A planetary science team needs a lunar exploration rover that drives from site to site for four years and studies rocks and soil along the way. It lives on a radioisotope generator, so it works through the long lunar night. The team needs high camera views, two instruments placed on the soil, a steerable link to Earth, and a magnetometer at least 1.1 m above the deck.

The generator is supplied: 60 kg, 28 V, 300 W, 1,080 mm across its hot fins and about 1 m long. It mounts by one end, on six M10 threads on a 345 mm circle. Its fins must be guarded from touch. Two deck instruments of 4.5 and 3.5 kg each take four M5 screws at 285 x 146 mm. The two soil instruments weigh 0.8 kg together.

The rover meets vacuum, abrasive dust, and extreme heat and cold. Every powered joint must hold still without power. In tests on Earth it stands on its own wheels, and a bystander must be able to stop it by hand.

The maker is a machining and sheet-metal shop for single space structures. It can't make composite or honeycomb panels, and won't pay for dies.

| Target | Value |
|---|---|
| Volume | 1 a year |
| Mass, with generator | 425 kg at most |
| Distance | 1,800 km in four years |
| Speed on level ground | 0.9 km/h at least |
| Slope | 20° |
| Rough ground | all wheels bear with two opposite corners 0.6 m high |
| Clearance between wheels | 0.45 m at least |
| Length, width, height when driving | 4.1 x 3.5 x 3.3 m at most |
| Camera height | 2.4 m at least |
| Reach to soil ahead of the body | 1.5 m at least |
| Build cost, without generator and instruments | 9 million dollars |

## Design

**What the Moon and the test hall ask**

I add up the pieces at about 487 kg, an estimate still to be weighed, and size for that instead of the 425 kg limit. On average each wheel then carries 487 x 1.62 / 4 = 197 N on the Moon and 1,190 N on Earth. The motors are sized for the Moon and the structure for Earth.

On a 20° slope, with rolling resistance taken as 0.15 of the load square to the ground, the rover needs 270 + 111 = 381 N. That is 38 N m at each wheel of 0.4 m radius. At 0.28 m/s it is 106 W of work, or some 210 W of supply at half efficiency. A 36 Ah battery holds 1.0 kWh for peaks above the generator's 300 W.

**Four wheels that stay on the ground**

A rigid frame would lift a wheel on the first rock. Six wheels would add two corners of about 25 kg each, and mass is already the hardest limit. I choose four wheels on two side rockers, joined by a differential bar under the deck, so the body takes the mean of the two rocker angles.

Opposite corners 0.6 m high turn each rocker by asin(0.6 / 2.14) = 16°. The stops stand at 20°. Each rocker's 250 mm crank pulls a link on the bar, which swings about 9°.

The legs are 100 x 3 mm tubes of 6061. At the average wheel load on Earth the root sees 1,190 N x 0.94 m on a section modulus of 21,500 mm³, about 52 MPa. The tubes are welded at the hub, and bonded and pinned at the foot. The weld softens the root to about 115 MPa of yield, so the heaviest wheel, side pushes and fatigue still have to be worked out there.

**Wheels steered over their own middle**

All four wheels steer ±90°, so the rover can turn on the spot or move sideways. The steering axis passes through the wheel's middle. This puts the yoke inboard and over the top, where it needs depth: a welded 5052 box, 90 x 115 mm in its upright part, with 2.5 mm walls. Its bending stress under Earth weight is about 11 MPa. A rib across each bend keeps the box square.

The wheel is 800 x 490 mm: a 2 mm spun tyre, two 1 mm spun cones and 24 laser-cut grousers, welded together. Spinning needs only a mandrel, which suits a run of one.

**One actuator in three sizes**

Eighteen powered axes could have eighteen designs. At one rover a year that multiplies drawings, spares and life tests, so every axis uses one sealed cartridge: frameless motor, 160:1 hollow strain wave reducer, brake, two encoders and a driver board. The reducer's crossed roller bearing carries the link.

| Axis | Needed on the Moon | Rated |
|---|---|---|
| Wheel | 38 N m | 67 N m |
| Steering | about 39 N m (0.8 x 197 N x 0.245 m) | 137 N m |
| Shoulder | 42 N m (18 kg, 1.45 m out) | 137 N m |
| Elbow | 14 N m (11 kg, 0.8 m out) | 40 N m |
| Arm azimuth, 20° slope | about 15 N m | 67 N m |
| Mast hinge | 34 N m (26 kg, 0.8 m out) | 137 N m |
| Camera tilt | 3 N m (9 kg, 0.2 m out) | 40 N m |
| Antenna elevation | under 1 N m (5 kg, less than 0.1 m off the axis) | 40 N m |

Camera pan, wrist, turret and antenna azimuth carry less than the elbow and use the small size too. Steering gets the large size for its bearing and screws, not its torque: a side push of half the load on a wheel on Earth, 0.98 m below, makes 580 N m.

The brake holds 2.5 N m on the motor shaft, or 400 N m at the output before friction. It closes without power.

Housings are turned 6061 and rotor shafts titanium. A lip seal behind a narrow gap is there to keep dust out.

**A body cut from plate**

Honeycomb panels would be lighter, but the shop can't make them. Solid plate is too heavy: one 20 mm side wall alone would weigh 53 kg. I rout 6061 plate into ribs with 2 mm skins. Two 15 mm bulkheads tie the rocker pivots together. The deck is an 8 mm laser-cut lattice with a bonded 1.5 mm skin.

Each rocker turns on a titanium spindle in two ball bearings, 112 mm apart. The outboard one carries 394 N x 530 / 112 = 1.9 kN on the Moon.

**A hot generator behind a cool body**

At 1,080 mm across, the generator doesn't fit in a body 620 mm high. On the deck it would raise the mass centre and block the antenna, so it stands behind, within the length limit. Six titanium tubes, 22 x 1.5 mm, hold it. With 150 K across them they leak about 6 W; aluminium tubes would leak about 50 W. An octagonal sheet shroud guards the fins at the sides; it is open at front and rear and slotted at top and bottom.

Battery, radio, inertial unit, vision computer and card box stand on insulating sleeves under blankets. Paraffin heat switches join them to the bulkheads when warm, and heaters serve the night.

**Seeing, touching and calling home**

The mast is a 180 mm tube on a hinge that folds it back 80°. The arm has links of 1,055 and 820 mm, in 130 x 1.2 mm tube with welded end fittings. Aluminium tube replaces the composite that the shop can't make. The antenna has two axes. The magnetometer stands on a fixed lattice boom, 1.3 m over the deck.

**Cables that turn with the joints**

Outside loops would snag and chafe in dust. Trunks run from driver board to driver board through the hollow shafts, inside tubes that turn with the outputs: one for each leg, the arm and the antenna, and two for the mast. A coupler between boards lets each unit come out.

The motor supply passes two relays in series. Two stop buttons have their contacts in series, so either one opens both relays, and the brakes close. Logic and heaters stay live.

Both side walls are the same piece, turned round, so the buttons stand at left rear and right front, 1,435 mm up with the rover level. With the rocker at its stop, the top of the raised leg comes to 1,307 + 51 = 1,358 mm there, 57 mm under the button's lower edge. On a bay cover, at 1,320 mm, the button would be behind the leg. The stop leads' plug on the power card is of a smaller type with its own key, because a shared type would let a supply plug into their socket.

**Bought parts, assembly and service**

Reducers, motors, brakes, bearings, seals, couplers, cameras, instruments, battery, radio, inertial unit and vision computer are bought. The antenna panel must be bought complete too, since it is bonded round a honeycomb core, which the shop can't do.

The cartridges are built first. Side walls, bulkheads and pivots make the frame, which also takes the stop buttons; electronics and end walls follow. The deck is dressed on the bench and lowered on. Then come the arm, rockers, yokes, wheels and belly pan. The generator goes on next, screwed through the rear bays, and shroud and bay covers come last. Four bay openings serve the inside afterwards.

**Check against the brief**

- Volume, 1 a year: met; no piece needs a die.
- Mass: missed. The estimate is 487 kg, 62 kg over, the price of metal in place of composites. Before release the buyer must choose: accept 487 kg, or pay an outside shop for composite panels and tubes, whose saving is still to be worked out, as is how they would carry off the electronics' heat.
- Distance: to be tested. 1,800 km is 716,000 wheel turns and 115 million motor turns.
- Speed: met, 1.0 km/h at 40°/s, and still 0.9 km/h with a tenth lost to wheel slip.
- Slope: met for torque; grip in soil to be tested.
- Rough ground: met, 0.73 m at the stops.
- Clearance: met, 0.5 m under the yokes beside the wheels and 0.61 m under the shroud.
- Size: met on level ground at any steering and camera angle, 3.69 x 3.10 x 2.98 m.
- Camera height: met, 2.73 m at the lowest mast camera with the head level, and 2.5 m with it tilted fully down.
- Soil reach: met, about 1.75 m ahead of the front wall.
- Magnetometer height: met, 1.3 m.
- Link to Earth: the antenna turns 350° and tips from horizon to zenith; its link budget is still to be worked out.
- Supplied mounts: met, six M10 screws on 345 mm for the generator, four M5 at 285 x 146 mm for each deck instrument.
- Holding without power: met by the brakes, 400 N m at the output against at most 42 N m on the Moon and 260 N m on Earth. Stopping by hand: each side has a button, 57 mm clear above the raised leg; reach to both is to be tested.
- Guard against touch: missed at the shroud's open ends, where the fins lie 150 mm inside at the front and 80 mm at the rear, and at its 76 mm slots. Ground tests need a barrier there: wire mesh too fine for a finger, fixed over ends and slots and taken off before launch. How hot the generator runs behind it, and how hot mesh and shroud are to the touch, has to be tested.
- Work through the lunar night: to be tested, once the heaters' power is worked out against the generator's 300 W.
- Vacuum, dust, heat and cold: not shown. Lubricants must be chosen, and a cartridge run in dust and vacuum, hot and cold, to show the seals' wear.
- Cost: not costed; this must be done against the 9 million dollars before release. The shared cartridge, plate walls and absence of dies serve it.

Weak spots remain:

- On Earth the outstretched arm asks about 260 N m of the shoulder and 86 N m of the elbow, and the lowered mast about 200 N m of its hinge. All three exceed the ratings, and the elbow is close to its 92 N m peak, so arm and mast need support in tests. Steering at a standstill asks about 230 N m and driving on soil 72 N m a wheel, over the ratings but under the peaks, so the motors' heating must be worked out before such runs on Earth. The outboard pivot bearing sees about 11 kN there, to be checked against its rating.
- The deck's noon temperature depends on a paint of low solar absorptance, still to be tested.
- The antenna can meet the boom or the deck instruments, so software must steer it round them.
- Grip of the elbow's screwed joint, and thin metal under some holes in side wall and tilt housing, need checking.
- Launch locks and lander fittings aren't designed.

The model doesn't have the wire mesh, the launch locks or the lander fittings yet.

design.py (build123d, millimetres) builds the pieces and their assembly, and ends with product, the parts list, where each made piece names the folder of its shop programs. Its other words: bodies: what moves as one, the first standing still; joins: how the copies of a body hold; joints: a tree, each at 0 in the pose drawn; stops: copies that meet at the end of a range; loops: pins that close a linkage; couples: gears, screws, belts and cables; rolls: how it runs on the floor; cables: drawn only; order: each copy with the way it comes from, and how far; show: about six seconds of the product at work; along: threaded on before the wire is fixed; yearly: how many are made in a year; spec: the ratings, loads, sizes and flows of such a product; drives: what moves each axis; tools: tool points with their payload. Part 1 of 5:

FILE: design.py
"""Lunar rover. Millimetres and degrees; z is up, the rover drives toward -y, and +x is its left."""

import math
from contextlib import contextmanager
from functools import cache
from typing import NamedTuple

from build123d import *


# ---------------------------------------------------------------- screws and fits
PITCH = {3: 0.5, 4: 0.7, 5: 0.8, 6: 1, 8: 1.25, 10: 1.5}
CLEARANCE = {3: 3.4, 4: 4.5, 5: 5.5, 6: 6.6, 8: 9, 10: 11}
CAP_HEAD = {3: 5.5, 4: 7, 5: 8.5, 6: 10, 8: 13, 10: 16}  # ISO 4762
COUNTERBORE = {3: 6, 4: 8, 5: 10, 6: 11, 8: 15}
HEX_KEY = {3: 2.5, 4: 3, 5: 4, 6: 5, 8: 6, 10: 8}
SUNK_HEAD = 2.24  # ISO 10642: the head's diameter over the thread's
SLIP = 0.05  # a pilot is so much under its bore
BOND = 0.1  # a bonded spigot is so much under its socket
LOOSE = 0.3  # the play of a spigot in drawn tube, in a laser-cut hole or in a piece that is welded after machining
SEAL_TIGHT = 0.1  # a lip seal's case is so much over its bore
TIGHT = 0.01  # a k5 journal is so much over its bearing's bore
FLOAT = 0.02  # a bearing ring that must slide has so much play, and twice as much in aluminium, which closes on it in the cold
PIN_D, PIN_L = 4, 6  # ISO 2338: clocks a bonded fitting on its tube
LEAD = -0.5  # lead-in chamfer; in an outline, a negative corner size is a chamfer and a positive one a radius
EDGE_BREAK = 0.3  # the lead-in of a milled bore


# ---------------------------------------------------------------- actuator cartridge
class Cartridge(NamedTuple):
    """One size of actuator. z = 0 is the seat of the reducer's flange, and the output looks up."""

    flange_d: float  # hollow strain wave unit, to its catalogue
    flange_t: float
    flange_pcd: float
    flange_m: int
    body_d: float
    body_depth: float
    out_z: float
    in_z: float
    bore: float
    shaft_d: float
    out_d: float
    out_pcd: float
    out_threads: int
    out_m: int
    in_d: float
    in_pcd: float
    in_m: int
    stator_d: float  # frameless motor, to its catalogue
    stack: float
    coil: float
    gap_d: float
    rotor_bore: float
    hub_d: float  # the seal's land
    seal_d: float
    housing_d: float
    link_wall: float  # under the heads of the output screws
    rated: float
    peak: float

    stack_z = property(lambda c: -c.body_depth - 2 - c.coil - c.stack)
    rear_z = property(lambda c: c.stack_z - c.coil - 1.5 - REAR_WALL)
    tail_z = property(lambda c: c.rear_z + TAIL_FLOAT)
    hub_z = property(lambda c: c.out_z + HUB_T)
    nose_z = property(lambda c: c.hub_z - RUNNING_GAP)
    stand = property(lambda c: c.hub_z + HOUSING_FLANGE)  # from the fixed link's face to the moving link's
    board_z = property(lambda c: c.rear_z - BRAKE_T - BOARD_SPACER)
    rotor_ring_z = property(lambda c: c.board_z + ENCODER_GAP)  # the encoder rings' lower faces
    output_ring_z = property(lambda c: c.board_z - BOARD_T - ENCODER_GAP - MAGNET_T)
    mount_z = property(lambda c: NOSE_FLOOR + (2 if c.flange_m == 3 else 0))  # the seats of the screws into the fixed link


CARTRIDGE = {
    20: Cartridge(95, 8, 84, 3, 74, 25.5, 19, -31.5, 21, 26, 62, 46, 8, 4, 34, 27.5, 3, 70, 10, 5, 51, 40, 55, 72, 78, 9, 40, 92),
    25: Cartridge(115, 9, 102, 4, 90, 27.5, 21, -33.5, 29, 35, 76, 57, 12, 4, 42, 35.5, 3, 85, 13, 5.5, 63, 51, 70, 85, 94, 9, 67, 176),
    32: Cartridge(147, 11, 132, 5, 115, 32.5, 25, -39.5, 36, 44, 97, 72, 12, 5, 54, 45, 4, 100, 15, 6, 75, 62, 85, 105, 122, 12.5, 137, 372),
}
SMALL, MEDIUM, LARGE = CARTRIDGE.values()
RATIO = 160
HOUSING_FLANGE, REAR_WALL, HUB_T, RUNNING_GAP, SEAL_T = 6, 8, 11, 1.5, 8
NOSE_FLOOR = 15  # height of the screw heads' seats in the nose ring
PILOT_D, PILOT_H, WEB_T = 30, 3, 10  # the hub's pilot in the moving link; the fixed link's web
TAIL_BEARING, TAIL_FLOAT = (20, 32, 7), 0.5  # 6804; the reducer locates the rotor, so the outer ring slides in a plain bore, so far from the brake
ROTOR_BORE, ROTOR_FLANGE, BRAKE_SEAT, BRAKE_FLAT, MAGNET_SEAT = 14, 6, 19, 8.5, 18
BRAKE_D, BRAKE_T, BRAKE_PCD, MAGNET_D, MAGNET_T = 62, 12, 54, 30, 2.5
ENCODER_GAP, ENCODER_R = 1.3, 11.25  # a ring stands so far off the board, 0.4 over its chip; the chip lies between the ring's two tracks
BOARD_D, BOARD_T, BOARD_HOLE, BOARD_SPACER = 64, 1.6, 13, 5
COVER_D, COVER_BORE, COVER_LAP, COVER_DEPTH, COVER_END = 70, 66, 6, 36, 1.5
PLUG_HEIGHT, PLUG_HOLE = 22.5, 20  # the trunk leaves through a grommet in the cover's side, so far from the rear wall
END_LEAD_X, COAX_HOLE = 22, 6  # or, where the cartridge is lowered into a tube, through the cover's end
MOTOR_LEAD_ANGLE, BRAKE_LEAD_ANGLE, MOTOR_LEAD_T, MOTOR_LEAD_RISE = 120, 240, 1.5, 2.2  # the motor's lead is flat, and lies so high over the housing's floor
ANCHOR, ANCHOR_X = (6.5, 16, 15.4), -19.75  # the boot that holds the onward trunk on the board
LINER_D, LINER_WALL, LINER_SEAL_L, LINER_SEAL_SQUEEZE = 12, 1, 6, 0.8
LID_T, LID_LAP = 2, 8

# ---------------------------------------------------------------- body
BODY_W, FLOOR_Z, DECK_Z = 1390, 895, 1515
SIDE_L, SIDE_T, FRONT_T, REAR_T = 1620, 20, 16, 25
WALL_SKIN, WALL_RIM, WALL_RIB, POCKET_R = 2, 20, 6, 11
DECK_SKIN, DECK_FRAME = 1.5, 8
FRONT_Y, REAR_Y = -SIDE_L / 2 - FRONT_T, SIDE_L / 2 + REAR_T
WALL_TOP = DECK_Z - DECK_SKIN - DECK_FRAME
WALL_H, INNER_X = WALL_TOP - FLOOR_Z, BODY_W / 2 - SIDE_T
WALL_RIB_Z = (1100, 1300)
CORNER_SCREW_Z = (940, 1110, 1290, 1440)
BAY_L, BAY_H, BAY_Y, BAY_Z, BAY_DEPTH, BAY_LEDGE, BAY_COVER_T = 568, 444, 453, 1156, 3.5, 12, 1.5
BULKHEAD_Y, BULKHEAD_T, BULKHEAD_RIB_X = 120, 15, (100, 300)
BULKHEAD_SCREW_Z, HARNESS_X, HARNESS_Z, HARNESS_HOLE = (950, 1200, 1450), 430, 985, 70
LIGHTENING_D, LIGHTENING = 140, [(0, 1200), *((s * x, z) for s in (-1, 1) for x, z in ((200, 1005), (200, 1395), (410, 1395)))]  # x and z
DECK_SCREW_X, DECK_SCREW_Y, BULKHEAD_DECK_X = (-480, -160, 160, 480), (-780, -390, 0, 390, 780), (100, 560)
DECK_WINDOWS = [  # rows of the deck frame: y from and to, then x from and to of each window
    (-796, -590, [(-480, -215), (-195, 40), (60, 295)]),
    (-570, -147, [(-665, -440), (-420, -215), (-195, 70), (90, 355), (375, 665)]),
    (-100, 108, [(-665, -490), (-210, 70), (90, 355), (375, 665)]),
    (147, 470, [(-665, -490), (-210, -105), (105, 355), (375, 665)]),
    (235, 470, [(-470, -230)]),
    (490, 780, [(-665, -440), (-420, -105), (-85, 85), (105, 355), (375, 665)]),
]
PAN_DEPTH, PAN_T, PAN_LIP, PAN_SCREW_X, PAN_SCREW_Y = 38, 1.5, 16, (-480, -100, 100, 480), (-600, -220, 220, 600)
TAIL_END_Y, TAIL_END_W, TAIL_T, TAIL_LIP, TAIL_LIP_W, TAIL_SCREW_IN = 1100, 500, 1.2, 30, 800, 19
CABLE_HOLE, VENT_HOLE, GROMMET_HOLE, GROMMET_LIP, GROMMET_SQUEEZE = 12, 3.4, 20, 2, 1.5
PANEL_HOLE = 22.5  # for a 22 mm panel device

# ---------------------------------------------------------------- rod end M10 and the differential's crossed roller bearing, to their data sheets
ROD_END_D = 10  # bore in the ball (H7)
ROD_END_TH = 10  # thread
ROD_END_PITCH = 1.5  # thread pitch
ROD_END_B = 14  # ball width
ROD_END_C = 10.5  # eye width
ROD_END_HEAD = 28  # eye diameter
ROD_END_BALL = 19.05  # ball diameter
ROD_END_H = 48  # ball's centre to the end of the stud
ROD_END_TL = 29  # thread length
SLEW_D = 55  # bore
SLEW_OD = 120  # outer diameter
SLEW_B = 15  # width
SLEW_PITCH = 85  # rollers' circle
SLEW_ROLLER = 6.0  # roller diameter, about
SLEW_N = 8  # holes in each ring
SLEW_PCI = 65  # inner ring's holes' circle
SLEW_TH = 5  # inner ring's thread, right through
SLEW_PCO = 105  # outer ring's holes' circle
SLEW_HOLE = 5.5  # outer ring's screw hole
SLEW_HEAD = 9.5  # counterbore diameter
SLEW_SINK = 5.4  # counterbore depth

# ---------------------------------------------------------------- wheels, yokes and rockers
WHEEL_D, WHEEL_W, TRACK, WHEELBASE = 800, 490, 2240, 2140
GROUSERS, GROUSER_H, GROUSER_T = 24, 6, 4
TYRE_T, CROWN_R, CROWN_ANGLE, TYRE_LIP, CONE_LAP = 2, 680, 20, 11, 6
CONE_T, CONE_FLAT_D, CONE_HOLE = 1, 240, 200
CONE_VENT_UP = 50  # along the inner cone from its flat
HUB_CAP_D, HUB_CAP_T, HUB_CAP_OUT, HUB_CAP_PCD, WHEEL_HUB_T = 236, 4, 101, 216, 16  # OUT: from the wheel's middle
WHEEL_HUB_OUT = HUB_CAP_OUT - HUB_CAP_T - CONE_T - WHEEL_HUB_T
DRIVE_CAN_D, DRIVE_CAN_WALL, DRIVE_PLATE_D, DRIVE_PLATE_T, DRIVE_CABLE_R, DRIVE_GROMMET_R = 130, 3, 176, 5, 53, 49
YOKE_W, YOKE_T, YOKE_END = 90, 2.5, 60  # the yoke's sizes run inboard and up from the wheel's middle
YOKE_TOP, YOKE_UNDER, YOKE_OUTER, YOKE_INNER = 572, 467, 385, 270
YOKE_OUTER_R, YOKE_INNER_R, YOKE_OUTER_KNEE, YOKE_INNER_KNEE, YOKE_END_H = 170, 45, 242, 300, 140
KNEE_RIB_ANGLE, BEND_RIB_ANGLE, YOKE_RIB_HOLE = -26, 35, 40  # a rib across each bend keeps the box square under the wheel's pull
STEER_D, STEER_WALL, STEER_BOTTOM, STEER_FACE, STEER_CAP_T, STEER_CABLE_Z = 172, 4, 832, 977, 6, 888
STEER_BOSS_D, STEER_BOSS_TOP, STEER_CABLE_R = 82, 13, 60
PIVOT_Z, HUB_X, HUB_BLOCK, HUB_WALL, HUB_END_T, HUB_BORE, HUB_MOUTH = 1190, 820, (170, 180, 190), 12, 8, 146, 136
PIVOT_CAP_D, PIVOT_CAP_T, PIVOT_CAP_PCD = 158, 10, 146
COLLAR_D, COLLAR_NECK_D, COLLAR_STEP, COLLAR_L, COLLAR_WALL, COLLAR_END_T = 168, 146, 50, 85, 6, 12
LEG_D, LEG_WALL = 100, 3
FOOT_RISE, FOOT_L, FOOT_SPIGOT, FOOT_WALL, FOOT_BORE, FOOT_HOLLOW = 28, 130, 40, 19, 18, 88
LEG_ROOT = Vector(HUB_X, HUB_BLOCK[1] / 2 + COLLAR_L, PIVOT_Z)
LEG_TIP = Vector(TRACK / 2, WHEELBASE / 2, STEER_FACE + STEER_BOSS_TOP + FOOT_RISE)
LEG = LEG_TIP - LEG_ROOT
LEG_SLOPE, LEG_MITRE = math.degrees(math.asin(-LEG.Z / LEG.length)), math.degrees(math.acos(LEG.Y / LEG.length))
ROCKER_RANGE = 20
PIVOT_BEARING = (80, 100, 10)  # 6816
PIVOT_D, PIVOT_L, PIVOT_FLANGE_D, PIVOT_FLANGE_T, PIVOT_PCD, PIVOT_SHOULDER_D = 112, 110, 184, 12, 160, 85
SPINDLE_FLANGE_D, SPINDLE_FLANGE_T, SPINDLE_PCD, SPINDLE_PILOT, SPINDLE_BORE, SPINDLE_END_BORE = 122, 13, 102, 80, 70, 56
CRANK_L, CRANK_T, CRANK_W, CRANK_HUB_D, CRANK_PCD, STOP_RISE, STOP_D = 250, 16, 40, 88, 68, 180, 20
CRANK_X = BODY_W / 2 - PIVOT_L - 1
LINK_X, LINK_Z, LINK_D, LINK_GAP = CRANK_X - CRANK_T - ROD_END_B / 2, PIVOT_Z + CRANK_L, 18, 30
BAR_Y, BAR_T, BAR_W, BAR_TIP_W, POST_D = 354, 25, 90, 32, 76
BAR_Z = LINK_Z + ROD_END_B / 2
BAR_CAP_D, BAR_CAP_H, BAR_CAP_PCD = 180, 45, 171

# ---------------------------------------------------------------- generator and shroud
GENERATOR_Z, GENERATOR_Y, GENERATOR_L, GENERATOR_R, FIN_R, FIN_T = 1260, 1125, 980, 255, 540, 4
MOUNT_RING_D, MOUNT_RING_BORE, MOUNT_PCD, MOUNT_T, MOUNT_Y = 400, 290, 345, 8, 1100
SLIT_IN, SLIT_L, SLIT_W, SLIT_END_D = 110, 190, 8, 20  # the expansion slits in the fins
PAD_R, PAD_SIZE, PAD_T, PAD_SCREWS, STRUT_D, STRUT_WALL, STRUT_SPREAD = 215, (120, 100), 10, 96, 22, 1.5, 10
BRACE_X, BRACE_T, BRACE_W, BRACE_END, BRACE_TOP_Z, BRACE_SCREWS = 68, 15, 30, (40, 50), 1475, 28  # from the lower pad up to the bulkhead's top
GENERATOR_SOCKET = (130, 960)  # x and z on the rear wall
SHROUD_AF, SHROUD_Y, SHROUD_L, SHROUD_SLOT, SHROUD_T = 1300, 975, 1210, 76, 1.2
SHROUD_EDGE, SHROUD_RIB_T, SHROUD_RAIL_W, SHROUD_RAIL_WALL = 36, 8, 15, 1.5
BRACKET_RISE, BRACKET_H, BRACKET_T, BRACKET_NECK, BRACKET_LAP = 220, 70, 30, 44, 145
BRACKET_SCREW_Y, BRACKET_SCREW_RISE, BRACKET_FLOOR, DOUBLER_T = (1010, 1105), 22, 13, 6
TIE, TIE_SCREW_X, TIE_SHIFT = (220, 20, 8), (50, 100), 4  # joins the two halves across each slot, under the ribs

# ---------------------------------------------------------------- mast
MAST_X, MAST_Y, HINGE_Z, MAST_D, MAST_WALL = 455, -702, 1628, 180, 1.5
BASE_W, BASE_R, CHEEK_T, CHEEK_SCREW_Y, APRON_T = 280, 106, 40, (-88, -45, 45, 88), 1.5
DRUM_R, DRUM_W, DRUM_OPENING = 104, 196, 120
HINGE_RING = (190, 195, 9.7)  # ISO 10766 guide ring
MAST_COLLAR_D, MAST_COLLAR_TOP, SOCKET = 190, 1810, 40
HINGE_CAP_D, HINGE_CAP_L = 110, 107
HINGE_CAP_FLANGE_D, HINGE_CAP_FLANGE_T, HINGE_CAP_PCD, HINGE_CAP_STEP = 158, 3, 146, 23
PLUG_RIM, PAN_FACE, PAN_CUP_D, PAN_CUP_H = 10, 2588, 240, 46
# The tilt can lies on the tilt axis, so that the cameras under the head clear it over the whole tilt
TILT_Z, TILT_CAN_D, TILT_CAN_WALL, TILT_CAN_FROM, TILT_CAN_TO, TILT_CAN_FLAT, TILT_CAN_SCREWS = 2661, 148, 4, 54, 200, 64, (68, 14)
STEM_D, STEM_BORE, STEM_FLAT, STEM_FLAT_TO, STEM_ACCESS, STEM_PCD = 104, 80, 44, 50, 56, 92
STEM_PLUG_T, STEM_PLUG_AT = 8, 43  # shuts the way to the screws, so far from the stem's axis
HEAD, HEAD_Z, HEAD_BENCH_T, HEAD_T = (560, 220, 165), 2778, 8, 1.5
TELE_D, TELE_L, TELE_RISE, STEREO_D, STEREO_L, STEREO_X, STEREO_RISE, WINDOW_SEAT = 130, 66, 85, 86, 56, 210, 58, 4
NAVCAM_X, NAVCAM_Y, NAVCAM, NAVCAM_SCREWS = 195, -91, (70, 44, 84), 44
HAZCAM_X, HAZCAM_Z = 120, 945

# ---------------------------------------------------------------- arm
ARM_X, ARM_Y, ARM_Z, AZIMUTH_FACE = 485, -1003, 1140, 1229
UPPER_ARM_Y, FOREARM_Y, UPPER_ARM_L, FOREARM_L, FOREARM_ANGLE = -1135, -933, 1055, 820, 16.5
ARM_TUBE_D, ARM_TUBE_WALL = 130, 1.2
FITTING_D, FITTING_BORE, SLEEVE_L, BAND_D, MITRE_CAP_T, MITRE_PLATE_T = 136, 129.5, 210, 146, 6, 2
MITRE_RING_T, MITRE_OPENING, MITRE_SCREW_Y = 6, (91, 50), 57  # the opening's half axes
BARREL_WEB, BARREL_END, SHOULDER_WEB = 108, 122, 71
SHELF_W, SHELF_T, SHELF_Y, SHELF_Z, SHELF_TOP, SHELF_CORNER, GUSSET_X = 340, 10, -1125, 1231, 1466, 15, 118
SHELF_SCREW_X, SHELF_SCREW_Z = 146, (1270, 1350, 1430)
AZIMUTH_D, AZIMUTH_H, AZIMUTH_PCD, AZIMUTH_FOOT_D, AZIMUTH_FOOT_H = 164, 152, 144, 184, 30
SHOULDER_W, SHOULDER_DEEP = 146, 80
WRIST_R, WRIST_T, WRIST_SKIRT, WRIST_SKIN, WRIST_RIM = 105, 14, 14, 4, 3
TURRET_W, TURRET_H, TURRET_RISE, TURRET_FROM, TURRET_TO, TURRET_WALL, TURRET_WEB = 114, 168, 16, 31, 165, 2.5, 7  # FROM and TO: from the wrist's axis
TURRET_SCREWS = (50, 60)
IMAGER_X, IMAGER_L, IMAGER_THREAD, IMAGER_HOLE, IMAGER_BODY_L = 129, 68, 40, 40.5, 30
APXS, APXS_OFF, APXS_SCREWS = (60, 72, 72), (-52, 15), 50

# ---------------------------------------------------------------- antenna, boom and deck instruments
ANTENNA_X, ANTENNA_Y, ANTENNA_AZIMUTH, ANTENNA_ELEVATION = -350, 84, 31, 45
PEDESTAL_D, PEDESTAL_WALL, PEDESTAL_FLANGE_D, PEDESTAL_PCD, PEDESTAL_FACE, FOOT_FLANGE_T = 194, 2, 250, 226, 1779, 12
GIMBAL_W, GIMBAL_FRONT, GIMBAL_BACK, GIMBAL_H, GIMBAL_AXIS, GIMBAL_T, HOOD_T = 166, -80, 118, 160, 80, 9, 1.5
PANEL_AF, PANEL_T, PANEL_SKIN, PANEL_RIM, PANEL_MIDDLE = 640, 60, 1, 2, 338  # MIDDLE: from the elevation hub's face
ARRAY_T, FEED_BOX, FEED_D, FEED_OUT, FEED_HOLE = 7, 20, 8, 4, 11  # the patch array under its radome, and its SMA socket
BEAM_L, BEAM_W, BEAM_H, BEAM_SCREWS = 380, 110, 65, (120, 340)
BOOM_X, BOOM_Y, CUP_D, CUP_WALL, CUP_FLANGE_D, CUP_PCD, CUP_TOP = -590, -705, 140, 2, 206, 176, 1702
RELEASE_ANGLE, RELEASE_Z, RELEASE_HOLE = -35, 1664, 9
BOOM_W, BOOM_L, BOOM_BAYS, LONGERON, LATTICE_T, LATTICE_BAR, BOOM_PLATE_T = 90, 1130, 10, 8, 1, 6, 6
INSTRUMENT, INSTRUMENT_SCREWS = (348, 218, 86), (285, 146)
ORANGE_BOX, BLUE_BOX, REFLECTOR_Y = (-62.5, -507), (222.5, -182), 630

# ---------------------------------------------------------------- electronics
CARD, CARD_HOLES, CARD_MIDDLE_POST, CARD_PITCH, CARD_NOTCH = (160, 100), (150, 90), -21, 180, 144
TRUNK_SOCKET_X, MOTOR_SOCKET_X, LINK_SOCKET_X, INSTRUMENT_SOCKET_X, SOCKET_RISE = (-62, -44, -26, -8), 12, 28, (40, 52, 64), 5.5  # a computer card's sockets
POWER_SOCKET_X = {"right link": -63, "right motors": -48, "stop": -33, "inertial unit": -21, "radio": -9, "vision computer": 3, "generator": 17, "battery": 34, "left link": 49, "left motors": 63}
PEG_D, PEG_Y, TRUNK_PEG_X = 3, -45.36, 2.35  # the snap pegs of the Micro-Fit 3.0 sockets
LINK_PEG_D, LINK_PEG_X, LINK_PEG_Y = 1.7, 1.25, -46.76  # the pegs of a Nano-Fit 2 x 2: a computer card's link socket, and the power card's stop socket
CARD_BOX, CARD_BOX_WALL, CARD_BOX_FLOOR, CARD_BOX_Z, CARD_POST = (570, 150, 46), 9, 6, 1400, 9
BATTERY, BATTERY_Z, RADIO, RADIO_Z, IMU, IMU_Z = (370, 230, 130), 1160, (170, 220, 90), 1200, (170, 110, 85), 1200
VISION, VISION_X, VISION_Z = (246, 120, 60), -438, 1200
UNIT_EAR, UNIT_SOCKET_D, UNIT_SOCKET_L = 8, 28, 16
UNIT_GAP, ISOLATOR_D, HEAT_SWITCH_D, BLANKET_T, BLANKET_ROOM = 15, 14, 40, 3, 1  # each box stands off its bulkhead, under a blanket
GROMMETS = {"Wall grommet": (GROMMET_HOLE, 6, WALL_SKIN), "Yoke grommet": (GROMMET_HOLE, 15, DRIVE_PLATE_T), "Harness grommet": (HARNESS_HOLE, 62, WALL_SKIN)}  # hole, bore, panel
STOP_BUTTON = (-520, 1435)  # along a side wall, and above the ground, clear of the raised leg; the walls are alike, so the buttons stand at left rear and right front
CABLE_D, PLUG_DEPTH, CABLE_BEND = 5, 7, 3.2  # the bend is a radius, in diameters
MAST_CABLE_HOLE, BUSH_L, BUSH_SQUEEZE = 22, 5, 1
BUSHES = {"Lead bush": (CABLE_HOLE, 4), "Mast bush": (MAST_CABLE_HOLE, 15), "Coax bush": (COAX_HOLE, 2)}  # hole, bore
COUPLERS = {"Trunk coupler": (14, 40), "Slim coupler": (9.5, 32)}  # diameter and length, mated
COAX_D, COAX_RISE, BESIDE = 2, 4.5, 3.7  # a thin lead lies so far from the trunk, in a cover's grommet and in a hollow shaft
LINER_SEALS = {"Liner seal": ((0, CABLE_D),), "Twin liner seal": ((0, CABLE_D), (BESIDE, COAX_D)), "Coax liner seal": ((0, COAX_D),)}  # the place and size of each way


# ================================================================ sketches, holes and frames
UP, DOWN = (Align.CENTER, Align.CENTER, Align.MIN), (Align.CENTER, Align.CENTER, Align.MAX)
FLIP = Rot(180, 0, 0)


def sin(degrees):
    return math.sin(math.radians(degrees))


def cos(degrees):
    return math.cos(math.radians(degrees))


def tan(degrees):
    return math.tan(math.radians(degrees))


def outline(corners, plane=Plane.XY):
    """A closed sketch through corners (u, v) or (u, v, size): a positive size rounds the corner, a negative one chamfers it."""
    points, runs = [Vector(*c[:2]) for c in corners], []
    for k, corner in enumerate(corners):
        here, size = points[k], corner[2] if len(corner) > 2 else 0
        back, ahead = (points[k - 1] - here).normalized(), (points[(k + 1) % len(points)] - here).normalized()
        half = back.get_angle(ahead) / 2
        reach = size / tan(half) if size > 0 else -size
        crest = here + (back + ahead).normalized() * (size / sin(half) - size) if size > 0 else None
        runs.append((here + back * reach, crest, here + ahead * reach))
    with BuildSketch(plane) as sketch:
        with BuildLine():
            for (start, crest, end), (following, _, _) in zip(runs, runs[1:] + runs[:1]):
                if crest is not None:
                    ThreePointArc(start, crest, end)
                elif (end - start).length > 1e-6:
                    Line(start, end)
                if (following - end).length > 1e-6:
                    Line(end, following)
        make_face()
    return sketch.sketch


def section(*rows):
    """The half section of a turned piece, from rows (diameter, z) or (diameter, z, corner size)."""
    return outline([(row[0] / 2, *row[1:]) for row in rows], Plane.XZ)


def strip(corners, t):
    """The corners of a sheet of thickness t that lies to the left of a line; a corner's size is its radius on that line."""
    points, far = [Vector(*c[:2]) for c in corners], []
    ways = [(b - a).normalized() for a, b in zip(points, points[1:])]
    for corner, point, a, b in zip(corners, points, ways[:1] + ways, ways + ways[-1:]):
        moved = point + Vector(-a.Y - b.Y, a.X + b.X) * (t / (1 + a.dot(b)))
        far.append((moved.X, moved.Y, corner[2] - math.copysign(t, a.cross(b).Z) if len(corner) > 2 else 0))
    return [*corners, *far[::-1]]


def flange(a, b, corners, t):
    """Folds a flange onto the edge a to b of a sheet that lies from z = 0 to t; corners run (outward, up) along its underside."""
    a, b = Vector(*a), Vector(*b)
    along = (b - a).normalized()
    plane = Plane(a, x_dir=(along.Y, -along.X, 0), z_dir=-along)
    extrude(outline(strip([(0, 0), *corners], t), plane), amount=(b - a).length, dir=along)


def frame(origin, z, x=None):
    return Location(Plane(origin, x_dir=x, z_dir=z))


def ring(pcd, count, start=0, z=0):
    """Screw seats on a pitch circle; a seat's z points out of its hole."""
    return [Rot(0, 0, start + 360 * k / count) * Pos(pcd / 2, 0, z) for k in range(count)]


def radial(d, angles, z):
    return [Rot(0, 0, angle) * Pos(d / 2, 0, z) * Rot(0, 90, 0) for angle in angles]


def grid(xs, ys, z=0):
    return [Pos(x, y, z) for x in xs for y in ys]


def both(size):
    return (-size, size)


def flipped(seats):
    return [seat * FLIP for seat in seats]


def placed(place, seats):
    return [place * seat for seat in seats]


def within(place, seats):
    """Seats in the coordinates of the piece that stands at place."""
    return placed(place.inverse(), seats)


def drill(seats, d, depth, below=0):
    with Locations(*[seat * Pos(0, 0, -below) for seat in seats]):
        Cylinder(d / 2, depth, align=DOWN, mode=Mode.SUBTRACT)


def tap(seats, m, depth, below=0):
    """Blind threads, drilled three pitches deeper."""
    drill(seats, m, depth, below)
    drill(seats, m - PITCH[m], depth + 3 * PITCH[m], below)


def countersink(seats, m, depth):
    drill(seats, CLEARANCE[m], depth)
    with Locations(*seats):
        Cone(m / 2, SUNK_HEAD * m / 2, (SUNK_HEAD - 1) * m / 2, align=DOWN, mode=Mode.SUBTRACT)


def pilot(seats, d, depth):
    """A bore that locates, with its lead-in."""
    drill(seats, d, depth)
    with Locations(*seats):
        Cone(d / 2, d / 2 + EDGE_BREAK, EDGE_BREAK, align=DOWN, mode=Mode.SUBTRACT)


def counterbore(seats, m, depth, above):
    """The seats are the floors that the heads bear on."""
    drill(seats, CLEARANCE[m], depth)
    drill(seats, COUNTERBORE[m], above, -above)


def windows(boxes, z, depth, r=POCKET_R):
    """Rounded pockets (u from, u to, v from, v to), down from z."""
    with BuildSketch(Plane.XY.offset(z)) as sketch:
        for u0, u1, v0, v1 in boxes:
            with Locations(((u0 + u1) / 2, (v0 + v1) / 2)):
                RectangleRounded(abs(u1 - u0), abs(v1 - v0), r)
    extrude(sketch.sketch, amount=-depth, mode=Mode.SUBTRACT)


def between(ribs_u, ribs_v):
    """The pockets between ribs, each rib given as (place, width)."""
    gaps = [[(a + wa / 2, b - wb / 2) for (a, wa), (b, wb) in zip(ribs, ribs[1:])] for ribs in (sorted(ribs_u), sorted(ribs_v))]
    return [(*u, *v) for u in gaps[0] for v in gaps[1]]


# ================================================================ standard parts
@cache
def make_cap_screw(m, length):
    with BuildPart() as screw:
        revolve(section((0, -length), (m, -length), (m, 0), (CAP_HEAD[m], 0), (CAP_HEAD[m], m, -0.1 * m), (0, m)), Axis.Z)
        with BuildSketch(Plane.XY.offset(m)):
            RegularPolygon(HEX_KEY[m] / 2, 6, major_radius=False)
        extrude(amount=-0.55 * m, mode=Mode.SUBTRACT)
    return screw.part


@cache
def make_sunk_screw(m, length):
    with BuildPart() as screw:
        revolve(section((0, -length), (m, -length), (m, (1 - SUNK_HEAD) * m / 2), (SUNK_HEAD * m, 0), (0, 0)), Axis.Z)
        with BuildSketch():
            RegularPolygon(0.32 * m, 6, major_radius=False)
        extrude(amount=-0.44 * m, mode=Mode.SUBTRACT)
    return screw.part


@cache
def make_button_screw(m, length):
    with BuildPart() as screw:
        revolve(section((0, -length), (m, -length), (m, 0), (1.9 * m, 0), (1.9 * m, 0.1 * m), (1.5 * m, 0.38 * m), (0.85 * m, 0.55 * m), (0, 0.55 * m)), Axis.Z)
        with BuildSketch(Plane.XY.offset(0.55 * m)):
            RegularPolygon(0.32 * m, 6, major_radius=False)
        extrude(amount=-0.35 * m, mode=Mode.SUBTRACT)
    return screw.part


@cache
def make_ring(bore, outer, height):
    """A plain ring: spacers, magnets, lengths of tube."""
    with BuildPart() as piece:
        Cylinder(outer / 2, height, align=UP)
        Hole(bore / 2)
    return piece.part


@cache
def make_disc(d, height):
    with BuildPart() as piece:
        Cylinder(d / 2, height, align=UP)
    return piece.part


@cache
def make_inner_ring(bore, outer, wide):
    race = bore + 0.32 * (outer - bore)
    with BuildPart() as piece:
        revolve(section((bore, 0, -0.3), (race, 0), (race, wide), (bore, wide, -0.3)), Axis.Z)
    return piece.part


@cache
def make_outer_ring(bore, outer, wide):
    race = bore + 0.32 * (outer - bore) + 0.4
    with BuildPart() as piece:
        revolve(section((race, 0), (outer, 0, -0.3), (outer, wide, -0.3), (race, wide)), Axis.Z)
    return piece.part


@cache
def make_grommet(hole, bore, t):
    """Sits in a panel that reaches from z = 0 down to -t."""
    top, low = GROMMET_LIP, -t - GROMMET_LIP
    with BuildPart() as grommet:
        revolve(section((bore, top, 0.8), (hole + 5, top, 0.8), (hole + 5, 0), (hole, 0), (hole, -t), (hole + GROMMET_SQUEEZE, -t), (hole - 1, low), (bore, low)), Axis.Z)
    return grommet.part


@cache
def make_bush(hole, bore):
    """Lines a cable's hole in a thick wall; z = 0 is the wall's face."""
    body = hole + BUSH_SQUEEZE
    with BuildPart() as sleeve:
        revolve(section((bore, 1.5), (hole + 4, 1.5, LEAD), (hole + 4, 0), (body, 0), (body, -BUSH_L, -0.8), (bore, -BUSH_L)), Axis.Z)
    return sleeve.part


@cache
def make_cover_grommet(coax):
    """Split: grips the trunk, and shuts the hole that its plug came through; z = 0 is the crest of the round wall."""
    body, low = PLUG_HOLE + GROMMET_SQUEEZE, (BOARD_D - COVER_D) / 2 + 0.2
    with BuildPart() as grommet:
        revolve(section((CABLE_D, 1.5), (PLUG_HOLE + 3, 1.5, LEAD), (PLUG_HOLE + 3, 0), (body, 0), (body, low, -0.8), (CABLE_D, low)), Axis.Z)
        if coax:
            with Locations((COAX_RISE, 0)):
                Hole(COAX_D / 2)
    return grommet.part


@cache
def make_liner_seal(ways):
    """Keeps the dust out of a hollow shaft, and holds the leads at its turning end."""
    with BuildPart() as seal:
        Cylinder((LINER_D - 2 * LINER_WALL + LINER_SEAL_SQUEEZE) / 2, LINER_SEAL_L, align=DOWN)
        for x, d in ways:
            drill([Pos(x, 0)], d, LINER_SEAL_L)
    return seal.part


@cache
def make_lead_anchor():
    with BuildPart() as boot:
        Box(*ANCHOR, align=UP)
        fillet(boot.edges().filter_by(Axis.Z), 0.5)
        Box(ANCHOR[0] - 1, ANCHOR[1], 1, align=UP, mode=Mode.SUBTRACT)  # room for the soldered joints
    return boot.part


@cache
def make_coupler(d, length):
    """A plug in its socket, on the trunk."""
    with BuildPart() as pair:
        revolve(section((CABLE_D, 0), (d, 0, -1.5), (d, length, -1.5), (CABLE_D, length)), Axis.Z)
    return pair.part


@cache
def make_pin():
    with BuildPart() as pin:
        revolve(section((0, 0), (PIN_D, 0, -0.4), (PIN_D, PIN_L, -0.4), (0, PIN_L)), Axis.Z)
    return pin.part


@cache
def make_lock_nut():
    with BuildPart() as nut:
        with BuildSketch():
            RegularPolygon(8, 6, major_radius=False)
            Circle(5, mode=Mode.SUBTRACT)
        extrude(amount=5)
    return nut.part


def make_rod_end_body():
    with BuildPart() as body:
        with Locations(Location((0, 0, 0), (90, 0, 0))):
            Cylinder(ROD_END_HEAD / 2, ROD_END_C)
        fillet(body.edges().filter_by(GeomType.CIRCLE), ROD_END_C * 0.15)
        with BuildSketch(Plane.XZ):  # half of the neck and stud, turned about z
            with BuildLine():
                Polyline((0, -ROD_END_BALL / 4 - ROD_END_HEAD / 4), (ROD_END_TH * 0.58, -ROD_END_BALL / 4 - ROD_END_HEAD / 4), (ROD_END_TH * 0.56, -ROD_END_HEAD / 2 - ROD_END_PITCH), (ROD_END_TH / 2, ROD_END_TL - ROD_END_H), (ROD_END_TH / 2, ROD_END_PITCH - ROD_END_H), (ROD_END_TH / 2 - ROD_END_PITCH * 0.7, -ROD_END_H), (0, -ROD_END_H), close=True)
            make_face()
        revolve(axis=Axis.Z)
        with Locations(Location((0, ROD_END_C / 2, 0), (90, 0, 0)), Location((0, -ROD_END_C / 2, 0), (90, 0, 0))):
            Cylinder(ROD_END_BALL * 0.35 + ROD_END_HEAD * 0.15, ROD_END_C * 0.1, mode=Mode.SUBTRACT)  # the race lies a little below the eye's faces
        Sphere(ROD_END_BALL / 2 + 0.03, mode=Mode.SUBTRACT)
    return body.part


def make_rod_end_ball():
    with BuildPart() as ball:
        Sphere(ROD_END_BALL / 2)
        Box(ROD_END_BALL, ROD_END_B, ROD_END_BALL, mode=Mode.INTERSECT)
        with Locations(Location((0, 0, 0), (90, 0, 0))):
            Cylinder(ROD_END_D / 2, ROD_END_B, mode=Mode.SUBTRACT)
    return ball.part


def make_slew_outer_ring():
    p, h, c = SLEW_PITCH / 2, SLEW_ROLLER * 0.707, SLEW_B / 2
    with BuildPart() as ring:
        with BuildSketch(Plane.XZ):
            with BuildLine():  # the V is the rollers' track
                Polyline((p + 0.25, 0), (SLEW_OD / 2, 0), (SLEW_OD / 2, SLEW_B), (p + 0.25, SLEW_B), (p + 0.25, c + h), (p + 0.25 + h, c), (p + 0.25, c - h), close=True)
            make_face()
        revolve(axis=Axis.Z)
        chamfer(ring.edges().filter_by(GeomType.CIRCLE).group_by(SortBy.RADIUS)[-1], SLEW_B * 0.05)
        with Locations((0, 0, SLEW_B)):
            with PolarLocations(SLEW_PCO / 2, SLEW_N):
                CounterBoreHole(SLEW_HOLE / 2, SLEW_HEAD / 2, SLEW_SINK)
    return ring.part


def make_slew_inner_ring():
    p, h, c = SLEW_PITCH / 2, SLEW_ROLLER * 0.707, SLEW_B / 2
    with BuildPart() as ring:
        with BuildSketch(Plane.XZ):
            with BuildLine():  # the row of crossed rollers is drawn as one ridge on this ring
                Polyline((SLEW_D / 2, 0), (p - 0.25, 0), (p - 0.25, c - h), (p, c - h), (p + h, c), (p, c + h), (p - 0.25, c + h), (p - 0.25, SLEW_B), (SLEW_D / 2, SLEW_B), close=True)
            make_face()
        revolve(axis=Axis.Z)
        chamfer(ring.edges().filter_by(GeomType.CIRCLE).group_by(SortBy.RADIUS)[0], SLEW_B * 0.05)
        with PolarLocations(SLEW_PCI / 2, SLEW_N):
            Cylinder(SLEW_TH / 2, 2 * SLEW_B, mode=Mode.SUBTRACT)  # tapped through
    return ring.part


# ================================================================ actuator cartridge
def mount_seats(c, z=0):
    """The nine screws that hold a cartridge in its fixed link."""
    return [seat for k, seat in enumerate(ring(c.flange_pcd, 12, 0, z)) if k % 4]


def nose_seats(c, z):
    """The three screws that hold a cartridge together."""
    return ring(c.flange_pcd, 3, 0, z)


def output_seats(c, z=0, but=()):
    """The screws that hold the moving link on the output: one in each of its threads, but for those that the link covers."""
    return [seat for k, seat in enumerate(ring(c.out_pcd, c.out_threads, 0, z)) if k not in but]


def brake_seats(z):
    return flipped(ring(BRAKE_PCD, 3, 60, z))


def lead_seat(angle, z):
    return flipped(ring(BRAKE_PCD, 1, angle, z))


def cover_seats(c):
    return radial(COVER_D, (90, 270), c.rear_z + COVER_LAP / 2)


def lid_seats(d, z):
    return radial(d, (60, 180, 300), z)


def fixed_face(c, place, web):
    """Taps a link's web for a cartridge; place lies on the web's face."""
    drill(placed(place, mount_seats(c)), c.flange_m, web)


def moving_face(c, place, wall, but=()):
    """Drills a link's wall for a cartridge's output; place lies on the hub's face and looks into the link."""
    drill(placed(place, output_seats(c, wall, but)), CLEARANCE[c.out_m], wall)
    pilot([place * FLIP], PILOT_D, wall)


@cache
def make_reducer_housing(c):
    top, low, neck, cup = c.out_z - 1, -c.body_depth, c.shaft_d + 0.9, c.out_d + 0.9
    with BuildPart() as case:
        revolve(section((neck, low), (c.body_d - 0.02, low, -0.8), (c.body_d - 0.02, 0), (c.flange_d, 0), (c.flange_d, c.flange_t), (c.body_d - SLIP, c.flange_t),
                        (c.body_d - SLIP, top, -0.8), (cup, top), (cup, 2), (neck, 2)), Axis.Z)
        drill(ring(c.flange_pcd, 12, z=c.flange_t), c.flange_m + 0.5, c.flange_t)
    return case.part


@cache
def make_reducer_output(c):
    neck = c.shaft_d + 0.9
    with BuildPart() as disc:
        revolve(section((neck, 2.3), (c.out_d, 2.3, LEAD), (c.out_d, c.out_z, LEAD), (c.shaft_d + 5, c.out_z), (c.shaft_d + 5, c.out_z - 1), (neck, c.out_z - 1)), Axis.Z)
        drill(ring(c.out_pcd, c.out_threads, z=c.out_z), c.out_m, 1.5 * c.out_m + 0.5)
    return disc.part


@cache
def make_reducer_input(c):
    step = -c.body_depth - 0.4
    with BuildPart() as shaft:
        revolve(section((c.bore, c.in_z), (c.in_d - 0.02, c.in_z, -0.3), (c.in_d - 0.02, step), (c.shaft_d, step), (c.shaft_d, c.out_z + 1, LEAD), (c.bore, c.out_z + 1)), Axis.Z)
        drill(flipped(ring(c.in_pcd, 6, z=c.in_z)), c.in_m, 4.8)
    return shaft.part


@cache
def make_stator(c):
    d, outer, inner = c.stator_d - SLIP, c.stator_d - 4, c.gap_d + 2.6
    with BuildPart() as stator:
        revolve(section((c.gap_d, 0), (inner, 0), (inner, -c.coil, -1.5), (outer, -c.coil, -1.5), (outer, 0), (d, 0), (d, c.stack), (outer, c.stack),
                        (outer, c.stack + c.coil, -1.5), (inner, c.stack + c.coil, -1.5), (inner, c.stack), (c.gap_d, c.stack)), Axis.Z)
    return stator.part


def make_rotor(c):
    return make_ring(c.rotor_bore, c.gap_d - 1.2, c.stack + 4)


@cache
def make_motor_housing(c):
    outer = TAIL_BEARING[1]
    floor, mouth, waist = c.rear_z + REAR_WALL, -c.body_depth - 1, c.stator_d + 6
    with BuildPart() as housing:
        revolve(section((c.body_d, 0, LEAD), (c.flange_d, 0, LEAD), (c.flange_d, -HOUSING_FLANGE, LEAD), (c.housing_d - LOOSE, -HOUSING_FLANGE), (c.housing_d - LOOSE, mouth - 4, LEAD),
                        (waist, mouth - 4), (waist, c.rear_z + COVER_LAP, LEAD), (COVER_BORE - SLIP, c.rear_z + COVER_LAP), (COVER_BORE - SLIP, c.rear_z, LEAD),
                        (outer + 2 * FLOAT, c.rear_z, LEAD), (outer + 2 * FLOAT, floor), (c.stator_d - 2, floor),
                        (c.stator_d - 2, c.stack_z), (c.stator_d, c.stack_z), (c.stator_d, mouth, LEAD), (c.body_d, mouth)), Axis.Z)
        drill(mount_seats(c), CLEARANCE[c.flange_m], HOUSING_FLANGE)
        drill(nose_seats(c, 0), c.flange_m, HOUSING_FLANGE)
        drill(brake_seats(c.rear_z), 3, REAR_WALL)
        drill(lead_seat(MOTOR_LEAD_ANGLE, c.rear_z), 5.5, REAR_WALL)
        tap(cover_seats(c), 3, 7.5)
    return housing.part


def rotor_seats(c):
    return flipped(ring(c.in_pcd, 3, 0, c.in_z - ROTOR_FLANGE))


@cache
def make_rotor_shaft(c):
    bore, outer, wide = TAIL_BEARING
    top, stop, low, step = c.in_z + 2.5, c.stack_z + c.stack + 2, c.stack_z - 2, c.rotor_ring_z + MAGNET_T
    with BuildPart() as shaft:
        revolve(section((c.in_d, top, -0.3), (c.rotor_bore + 4, top, -0.3), (c.rotor_bore + 4, stop), (c.rotor_bore - SLIP, stop), (c.rotor_bore - SLIP, low, LEAD), (bore + 3, low),
                        (bore + 3, c.tail_z + wide), (bore + TIGHT, c.tail_z + wide), (bore + TIGHT, c.rear_z - 0.5, -0.3), (BRAKE_SEAT - SLIP, c.rear_z - 0.5),
                        (BRAKE_SEAT - SLIP, step), (MAGNET_SEAT - SLIP, step), (MAGNET_SEAT - SLIP, step - MAGNET_T, -0.3), (ROTOR_BORE, step - MAGNET_T),
                        (ROTOR_BORE, c.in_z), (c.in_d, c.in_z)), Axis.Z)
        counterbore(rotor_seats(c), c.in_m, ROTOR_FLANGE, c.in_z - ROTOR_FLANGE - c.rear_z)
        with Locations((-BRAKE_FLAT + SLIP, 0, c.rear_z - 0.5)):  # the flat that drives the brake disc
            Box(5, BRAKE_SEAT, 20, align=(Align.MAX, Align.CENTER, Align.MAX), mode=Mode.SUBTRACT)
    return shaft.part


@cache
def make_nose_ring(c):
    lip = c.out_z + SEAL_T
    with BuildPart() as nose:
        revolve(section((c.body_d, c.flange_t, LEAD), (c.flange_d, c.flange_t, LEAD), (c.flange_d, c.nose_z, LEAD), (c.hub_d + 1, c.nose_z), (c.hub_d + 1, lip),
                        (c.seal_d, lip), (c.seal_d, c.out_z - 0.5, LEAD), (c.body_d, c.out_z - 0.5)), Axis.Z)
        counterbore(mount_seats(c, c.mount_z) + nose_seats(c, NOSE_FLOOR), c.flange_m, NOSE_FLOOR, c.nose_z)
    return nose.part


@cache
def make_seal(c):
    """Its lip is drawn as it lies on the hub."""
    with BuildPart() as seal:
        revolve(section((c.seal_d + SEAL_TIGHT, 0, LEAD), (c.seal_d + SEAL_TIGHT, SEAL_T, LEAD), (c.hub_d + 3, SEAL_T), (c.hub_d, SEAL_T - 2), (c.hub_d, SEAL_T - 3), (c.hub_d + 3, SEAL_T - 2),
                        (c.seal_d - 4, SEAL_T - 2), (c.seal_d - 4, 0)), Axis.Z)
    return seal.part


@cache
def make_output_hub(c):
    pilot, top = c.shaft_d + 5 - SLIP, HUB_T + PILOT_H
    with BuildPart() as hub:
        revolve(section((c.shaft_d + 1.5, -0.8), (pilot, -0.8, -0.3), (pilot, 0), (c.hub_d, 0, LEAD), (c.hub_d, HUB_T, -1), (PILOT_D - SLIP, HUB_T), (PILOT_D - SLIP, top, LEAD),
                        (LINER_D + BOND, top, LEAD), (LINER_D + BOND, 2), (c.shaft_d + 1.5, 2)), Axis.Z)
        drill(output_seats(c, HUB_T), CLEARANCE[c.out_m], HUB_T)
    return hub.part


def liner_z(c):
    """The smooth tube that lines the spinning bore, so that the twisting wires touch nothing that spins, and brings the output's turn back to the board: from and to."""
    return c.output_ring_z, c.hub_z + PILOT_H + 1


def make_liner(c):
    low, high = liner_z(c)
    return make_ring(LINER_D - 2 * LINER_WALL, LINER_D, high - low)


@cache
def make_brake_body():
    with BuildPart() as body:
        revolve(section((27, 0), (BRAKE_D, 0, LEAD), (BRAKE_D, -BRAKE_T, LEAD), (27, -BRAKE_T), (27, -4.7), (47, -4.7), (47, -2.3), (27, -2.3)), Axis.Z)
        drill(brake_seats(-BRAKE_T), CLEARANCE[3], BRAKE_T)
        drill(lead_seat(MOTOR_LEAD_ANGLE, -BRAKE_T), 5.5, BRAKE_T)
    return body.part


@cache
def make_brake_disc():
    with BuildPart() as disc:
        revolve(section((0, -1), (26, -1), (26, -2.5), (46, -2.5), (46, -4.5), (26, -4.5), (26, -BRAKE_T), (0, -BRAKE_T)), Axis.Z)
        with BuildSketch():
            Circle(BRAKE_SEAT / 2)
            with Locations((-BRAKE_FLAT, 0)):
                Rectangle(5, BRAKE_SEAT, align=(Align.MAX, Align.CENTER), mode=Mode.SUBTRACT)
        extrude(amount=-BRAKE_T, mode=Mode.SUBTRACT)
    return disc.part


@cache
def make_driver_board():
    with BuildPart() as board:
        Cylinder(BOARD_D / 2, BOARD_T, align=UP)
        Hole(BOARD_HOLE / 2)
        drill(ring(BRAKE_PCD, 3, 60, BOARD_T), 3.2, BOARD_T)
    return board.part


SIDE_LEAD_SEAT, END_LEAD_SEAT, END_COAX_SEAT = radial(COVER_D, (0,), -PLUG_HEIGHT)[0], Pos(END_LEAD_X, 0, -COVER_DEPTH) * FLIP, Pos(0, -BESIDE, -COVER_DEPTH) * FLIP


@cache
def make_motor_cover(end_fed):
    with BuildPart() as cover:
        revolve(section((COVER_BORE, COVER_LAP, LEAD), (COVER_D, COVER_LAP), (COVER_D, -COVER_DEPTH, -1), (0, -COVER_DEPTH), (0, COVER_END - COVER_DEPTH),
                        (COVER_BORE, COVER_END - COVER_DEPTH)), Axis.Z)
        drill(radial(COVER_D, (90, 270), COVER_LAP / 2), CLEARANCE[3], 4)
        if end_fed:
            drill([END_LEAD_SEAT], PLUG_HOLE, COVER_END)
            drill([END_COAX_SEAT], COAX_HOLE, COVER_END)
        else:
            drill([SIDE_LEAD_SEAT], PLUG_HOLE, 4)
    return cover.part


@cache
def make_lid(d, bore):
    """Closes a can whose rim lies on z = 0, with three screws through the can's wall."""
    with BuildPart() as lid:
        revolve(section((0, -LID_T), (d, -LID_T, LEAD), (d, 0), (bore - LOOSE, 0), (bore - LOOSE, LID_LAP, LEAD), (bore - 12, LID_LAP), (bore - 12, 0), (0, 0)), Axis.Z)
        drill(lid_seats(bore, LID_LAP / 2), 3, 7)
    return lid.part

@cache
def make_tube_plug(d, wall):
    """Carries a small cartridge in the top of an upright tube; z = 0 is the tube's end."""
    c, seat, top = SMALL, PLUG_RIM + RUNNING_GAP - SMALL.stand, PLUG_RIM
    spigot, inside = d - 2 * wall - LOOSE, d - 2 * wall - 6
    with BuildPart() as plug:
        revolve(section((inside, top, LEAD), (d, top, LEAD), (d, 0), (spigot, 0), (spigot, seat - 7, LEAD), (c.housing_d, seat - 7), (c.housing_d, seat, LEAD), (inside, seat)), Axis.Z)
        fixed_face(c, Pos(0, 0, seat), 7)
    return plug.part


@cache
def make_foot_flange(d, wall, flange_d, pcd):
    """Holds an upright tube on the deck."""
    spigot, top = d - 2 * wall - LOOSE, FOOT_FLANGE_T + 22
    with BuildPart() as foot:
        revolve(section((spigot - 6, 0), (flange_d, 0, LEAD), (flange_d, FOOT_FLANGE_T, -2), (spigot, FOOT_FLANGE_T), (spigot, top, LEAD), (spigot - 6, top)), Axis.Z)
        counterbore(ring(pcd, 6, 30, FOOT_FLANGE_T - 5), 5, FOOT_FLANGE_T, 5)
    return foot.part


# ================================================================ body
SIDES = {"right": -1, "left": 1}
SIDE_AT = {-1: frame((-BODY_W / 2, 0, FLOOR_Z), (1, 0, 0), (0, 1, 0)), 1: frame((BODY_W / 2, 0, FLOOR_Z), (-1, 0, 0), (0, -1, 0))}
FRONT_AT = frame((0, -SIDE_L / 2, FLOOR_Z), (0, -1, 0), (1, 0, 0))
REAR_AT = frame((0, REAR_Y, FLOOR_Z), (0, -1, 0), (1, 0, 0))
BULKHEAD_AT = {-1: frame((0, -BULKHEAD_Y, FLOOR_Z), (0, -1, 0), (1, 0, 0)), 1: frame((0, BULKHEAD_Y, FLOOR_Z), (0, 1, 0), (-1, 0, 0))}
DECK_AT, PAN_AT = Pos(0, 0, DECK_Z), Pos(0, 0, FLOOR_Z - PAN_DEPTH)
PIVOT_AT = {s: frame((s * BODY_W / 2, 0, PIVOT_Z), (s, 0, 0), (0, 0, 1)) for s in (-1, 1)}
MID_SIDE = BODY_W / 2 - SIDE_T / 2
PAD_AT = [frame((PAD_R * sin(a), REAR_Y, GENERATOR_Z + PAD_R * cos(a)), (0, 1, 0), (0, 0, 1)) for a in (60, 180, 300)]
PAD_X = PAD_R * sin(60)
BRACKET_X = SHROUD_AF / 2 + BRACKET_T / 2
AZIMUTH_CABLE_Z = AZIMUTH_FACE + MEDIUM.hub_z - MEDIUM.rear_z + PLUG_HEIGHT


def facing(way, points):
    return [frame(point, way) for point in points]


def corner_seats(end):
    return facing((0, end, 0), [(x, FRONT_Y if end < 0 else REAR_Y, z) for x in both(MID_SIDE) for z in CORNER_SCREW_Z])


def bulkhead_seats(side):
    return facing((side, 0, 0), [(side * BODY_W / 2, y, z) for y in both(BULKHEAD_Y + BULKHEAD_T / 2) for z in BULKHEAD_SCREW_Z])


def bay_cover_seats():
    return grid((-BAY_L / 2 + BAY_LEDGE / 2 + 1, 0, BAY_L / 2 - BAY_LEDGE / 2 - 1), both(BAY_H / 2 - BAY_LEDGE / 2 - 1), BAY_COVER_T)


BAY_AT = [Pos(y, BAY_Z - FLOOR_Z, BAY_DEPTH) * FLIP for y in both(BAY_Y)]  # on a side wall
STOP_AT = {s: SIDE_AT[s] * Pos(STOP_BUTTON[0], STOP_BUTTON[1] - FLOOR_Z) * FLIP for s in (-1, 1)}
DECK_SEATS = {
    "side": grid(both(MID_SIDE), DECK_SCREW_Y, DECK_Z - DECK_SKIN),
    "front": grid(DECK_SCREW_X, [FRONT_Y + FRONT_T / 2], DECK_Z - DECK_SKIN),
    "rear": grid(DECK_SCREW_X, [REAR_Y - REAR_T / 2], DECK_Z - DECK_SKIN),
    "front bulkhead": grid(both(BULKHEAD_DECK_X[1]), [-BULKHEAD_Y - BULKHEAD_T / 2], DECK_Z - DECK_SKIN),
    "rear bulkhead": grid(both(BULKHEAD_DECK_X[0]) + both(BULKHEAD_DECK_X[1]), [BULKHEAD_Y + BULKHEAD_T / 2], DECK_Z - DECK_SKIN),
}
PAN_SEATS = {
    "side": flipped(grid(both(MID_SIDE - 1), PAN_SCREW_Y, FLOOR_Z - PAN_T)),
    "front": flipped(grid(PAN_SCREW_X, [-SIDE_L / 2 - 9], FLOOR_Z - PAN_T)),
    "rear": flipped(grid(PAN_SCREW_X, [SIDE_L / 2 + 9], FLOOR_Z - PAN_T)),
}
SHELF_SEATS = facing((0, -1, 0), [(ARM_X + x, FRONT_Y - SHELF_T, z) for x in both(SHELF_SCREW_X) for z in SHELF_SCREW_Z])
HAZCAM_SEATS = facing((0, 1, 0), [(x, -SIDE_L / 2, HAZCAM_Z + z) for x in both(HAZCAM_X) for z in both(NAVCAM_SCREWS / 2)])
PAD_SEATS = [pad * Pos(z, 0, -REAR_T) * FLIP for pad in PAD_AT for z in both(PAD_SCREWS / 2)]
BRACKET_SEATS = facing((0, -1, 0), [(x, SIDE_L / 2, GENERATOR_Z + z + dz) for x in both(BRACKET_X) for z in both(BRACKET_RISE) for dz in both(BRACKET_NECK / 4)])
TAIL_SEATS = facing((0, 1, 0), [(x, REAR_Y + TAIL_T, z) for x in (-PAD_X, 0, PAD_X) for z in (FLOOR_Z + TAIL_SCREW_IN, DECK_Z - TAIL_SCREW_IN)])
FRONT_GROMMET = Pos(ARM_X, AZIMUTH_CABLE_Z - FLOOR_Z, FRONT_T)  # on its wall
GENERATOR_SOCKET_AT = frame((GENERATOR_SOCKET[0], REAR_Y, GENERATOR_SOCKET[1]), (0, 1, 0))
BRACE_FOOT, BRACE_HEAD = (SIDE_L / 2, GENERATOR_Z - PAD_R), (BULKHEAD_Y + BULKHEAD_T, BRACE_TOP_Z)  # y and z
BRACE_FOOT_SEATS = facing((0, 1, 0), [(x, REAR_Y, BRACE_FOOT[1] + z) for x in both(BRACE_X) for z in both(BRACE_SCREWS / 2)])
BRACE_HEAD_SEATS = facing((0, -1, 0), [(x, BULKHEAD_Y, BRACE_TOP_Z + z) for x in both(BRACE_X) for z in both(BRACE_SCREWS / 2)])


def unit_seats(size, z):
    """The four screws through the ears of a box that hangs on a bulkhead."""
    return grid(both(size[0] / 2 + 15), both(size[1] / 2 - 20), z)


BATTERY_AT, CARD_BOX_AT = Pos(BULKHEAD_RIB_X[0], BATTERY_Z - FLOOR_Z, BULKHEAD_T), Pos(0, CARD_BOX_Z - FLOOR_Z, BULKHEAD_T)  # on a bulkhead
RADIO_AT, IMU_AT = Pos(-2 * BULKHEAD_RIB_X[0], RADIO_Z - FLOOR_Z, BULKHEAD_T), Pos(2 * BULKHEAD_RIB_X[0], IMU_Z - FLOOR_Z, BULKHEAD_T)
VISION_AT = Pos(VISION_X, VISION_Z - FLOOR_Z, BULKHEAD_T)
STOP_L = BULKHEAD_Y - (STOP_RISE + STOP_D / 2) * tan(ROCKER_RANGE) - CRANK_W / 2 / cos(ROCKER_RANGE)
STOP_SEATS = grid(both(CRANK_X - CRANK_T / 2), [PIVOT_Z + STOP_RISE - FLOOR_Z], BULKHEAD_T)
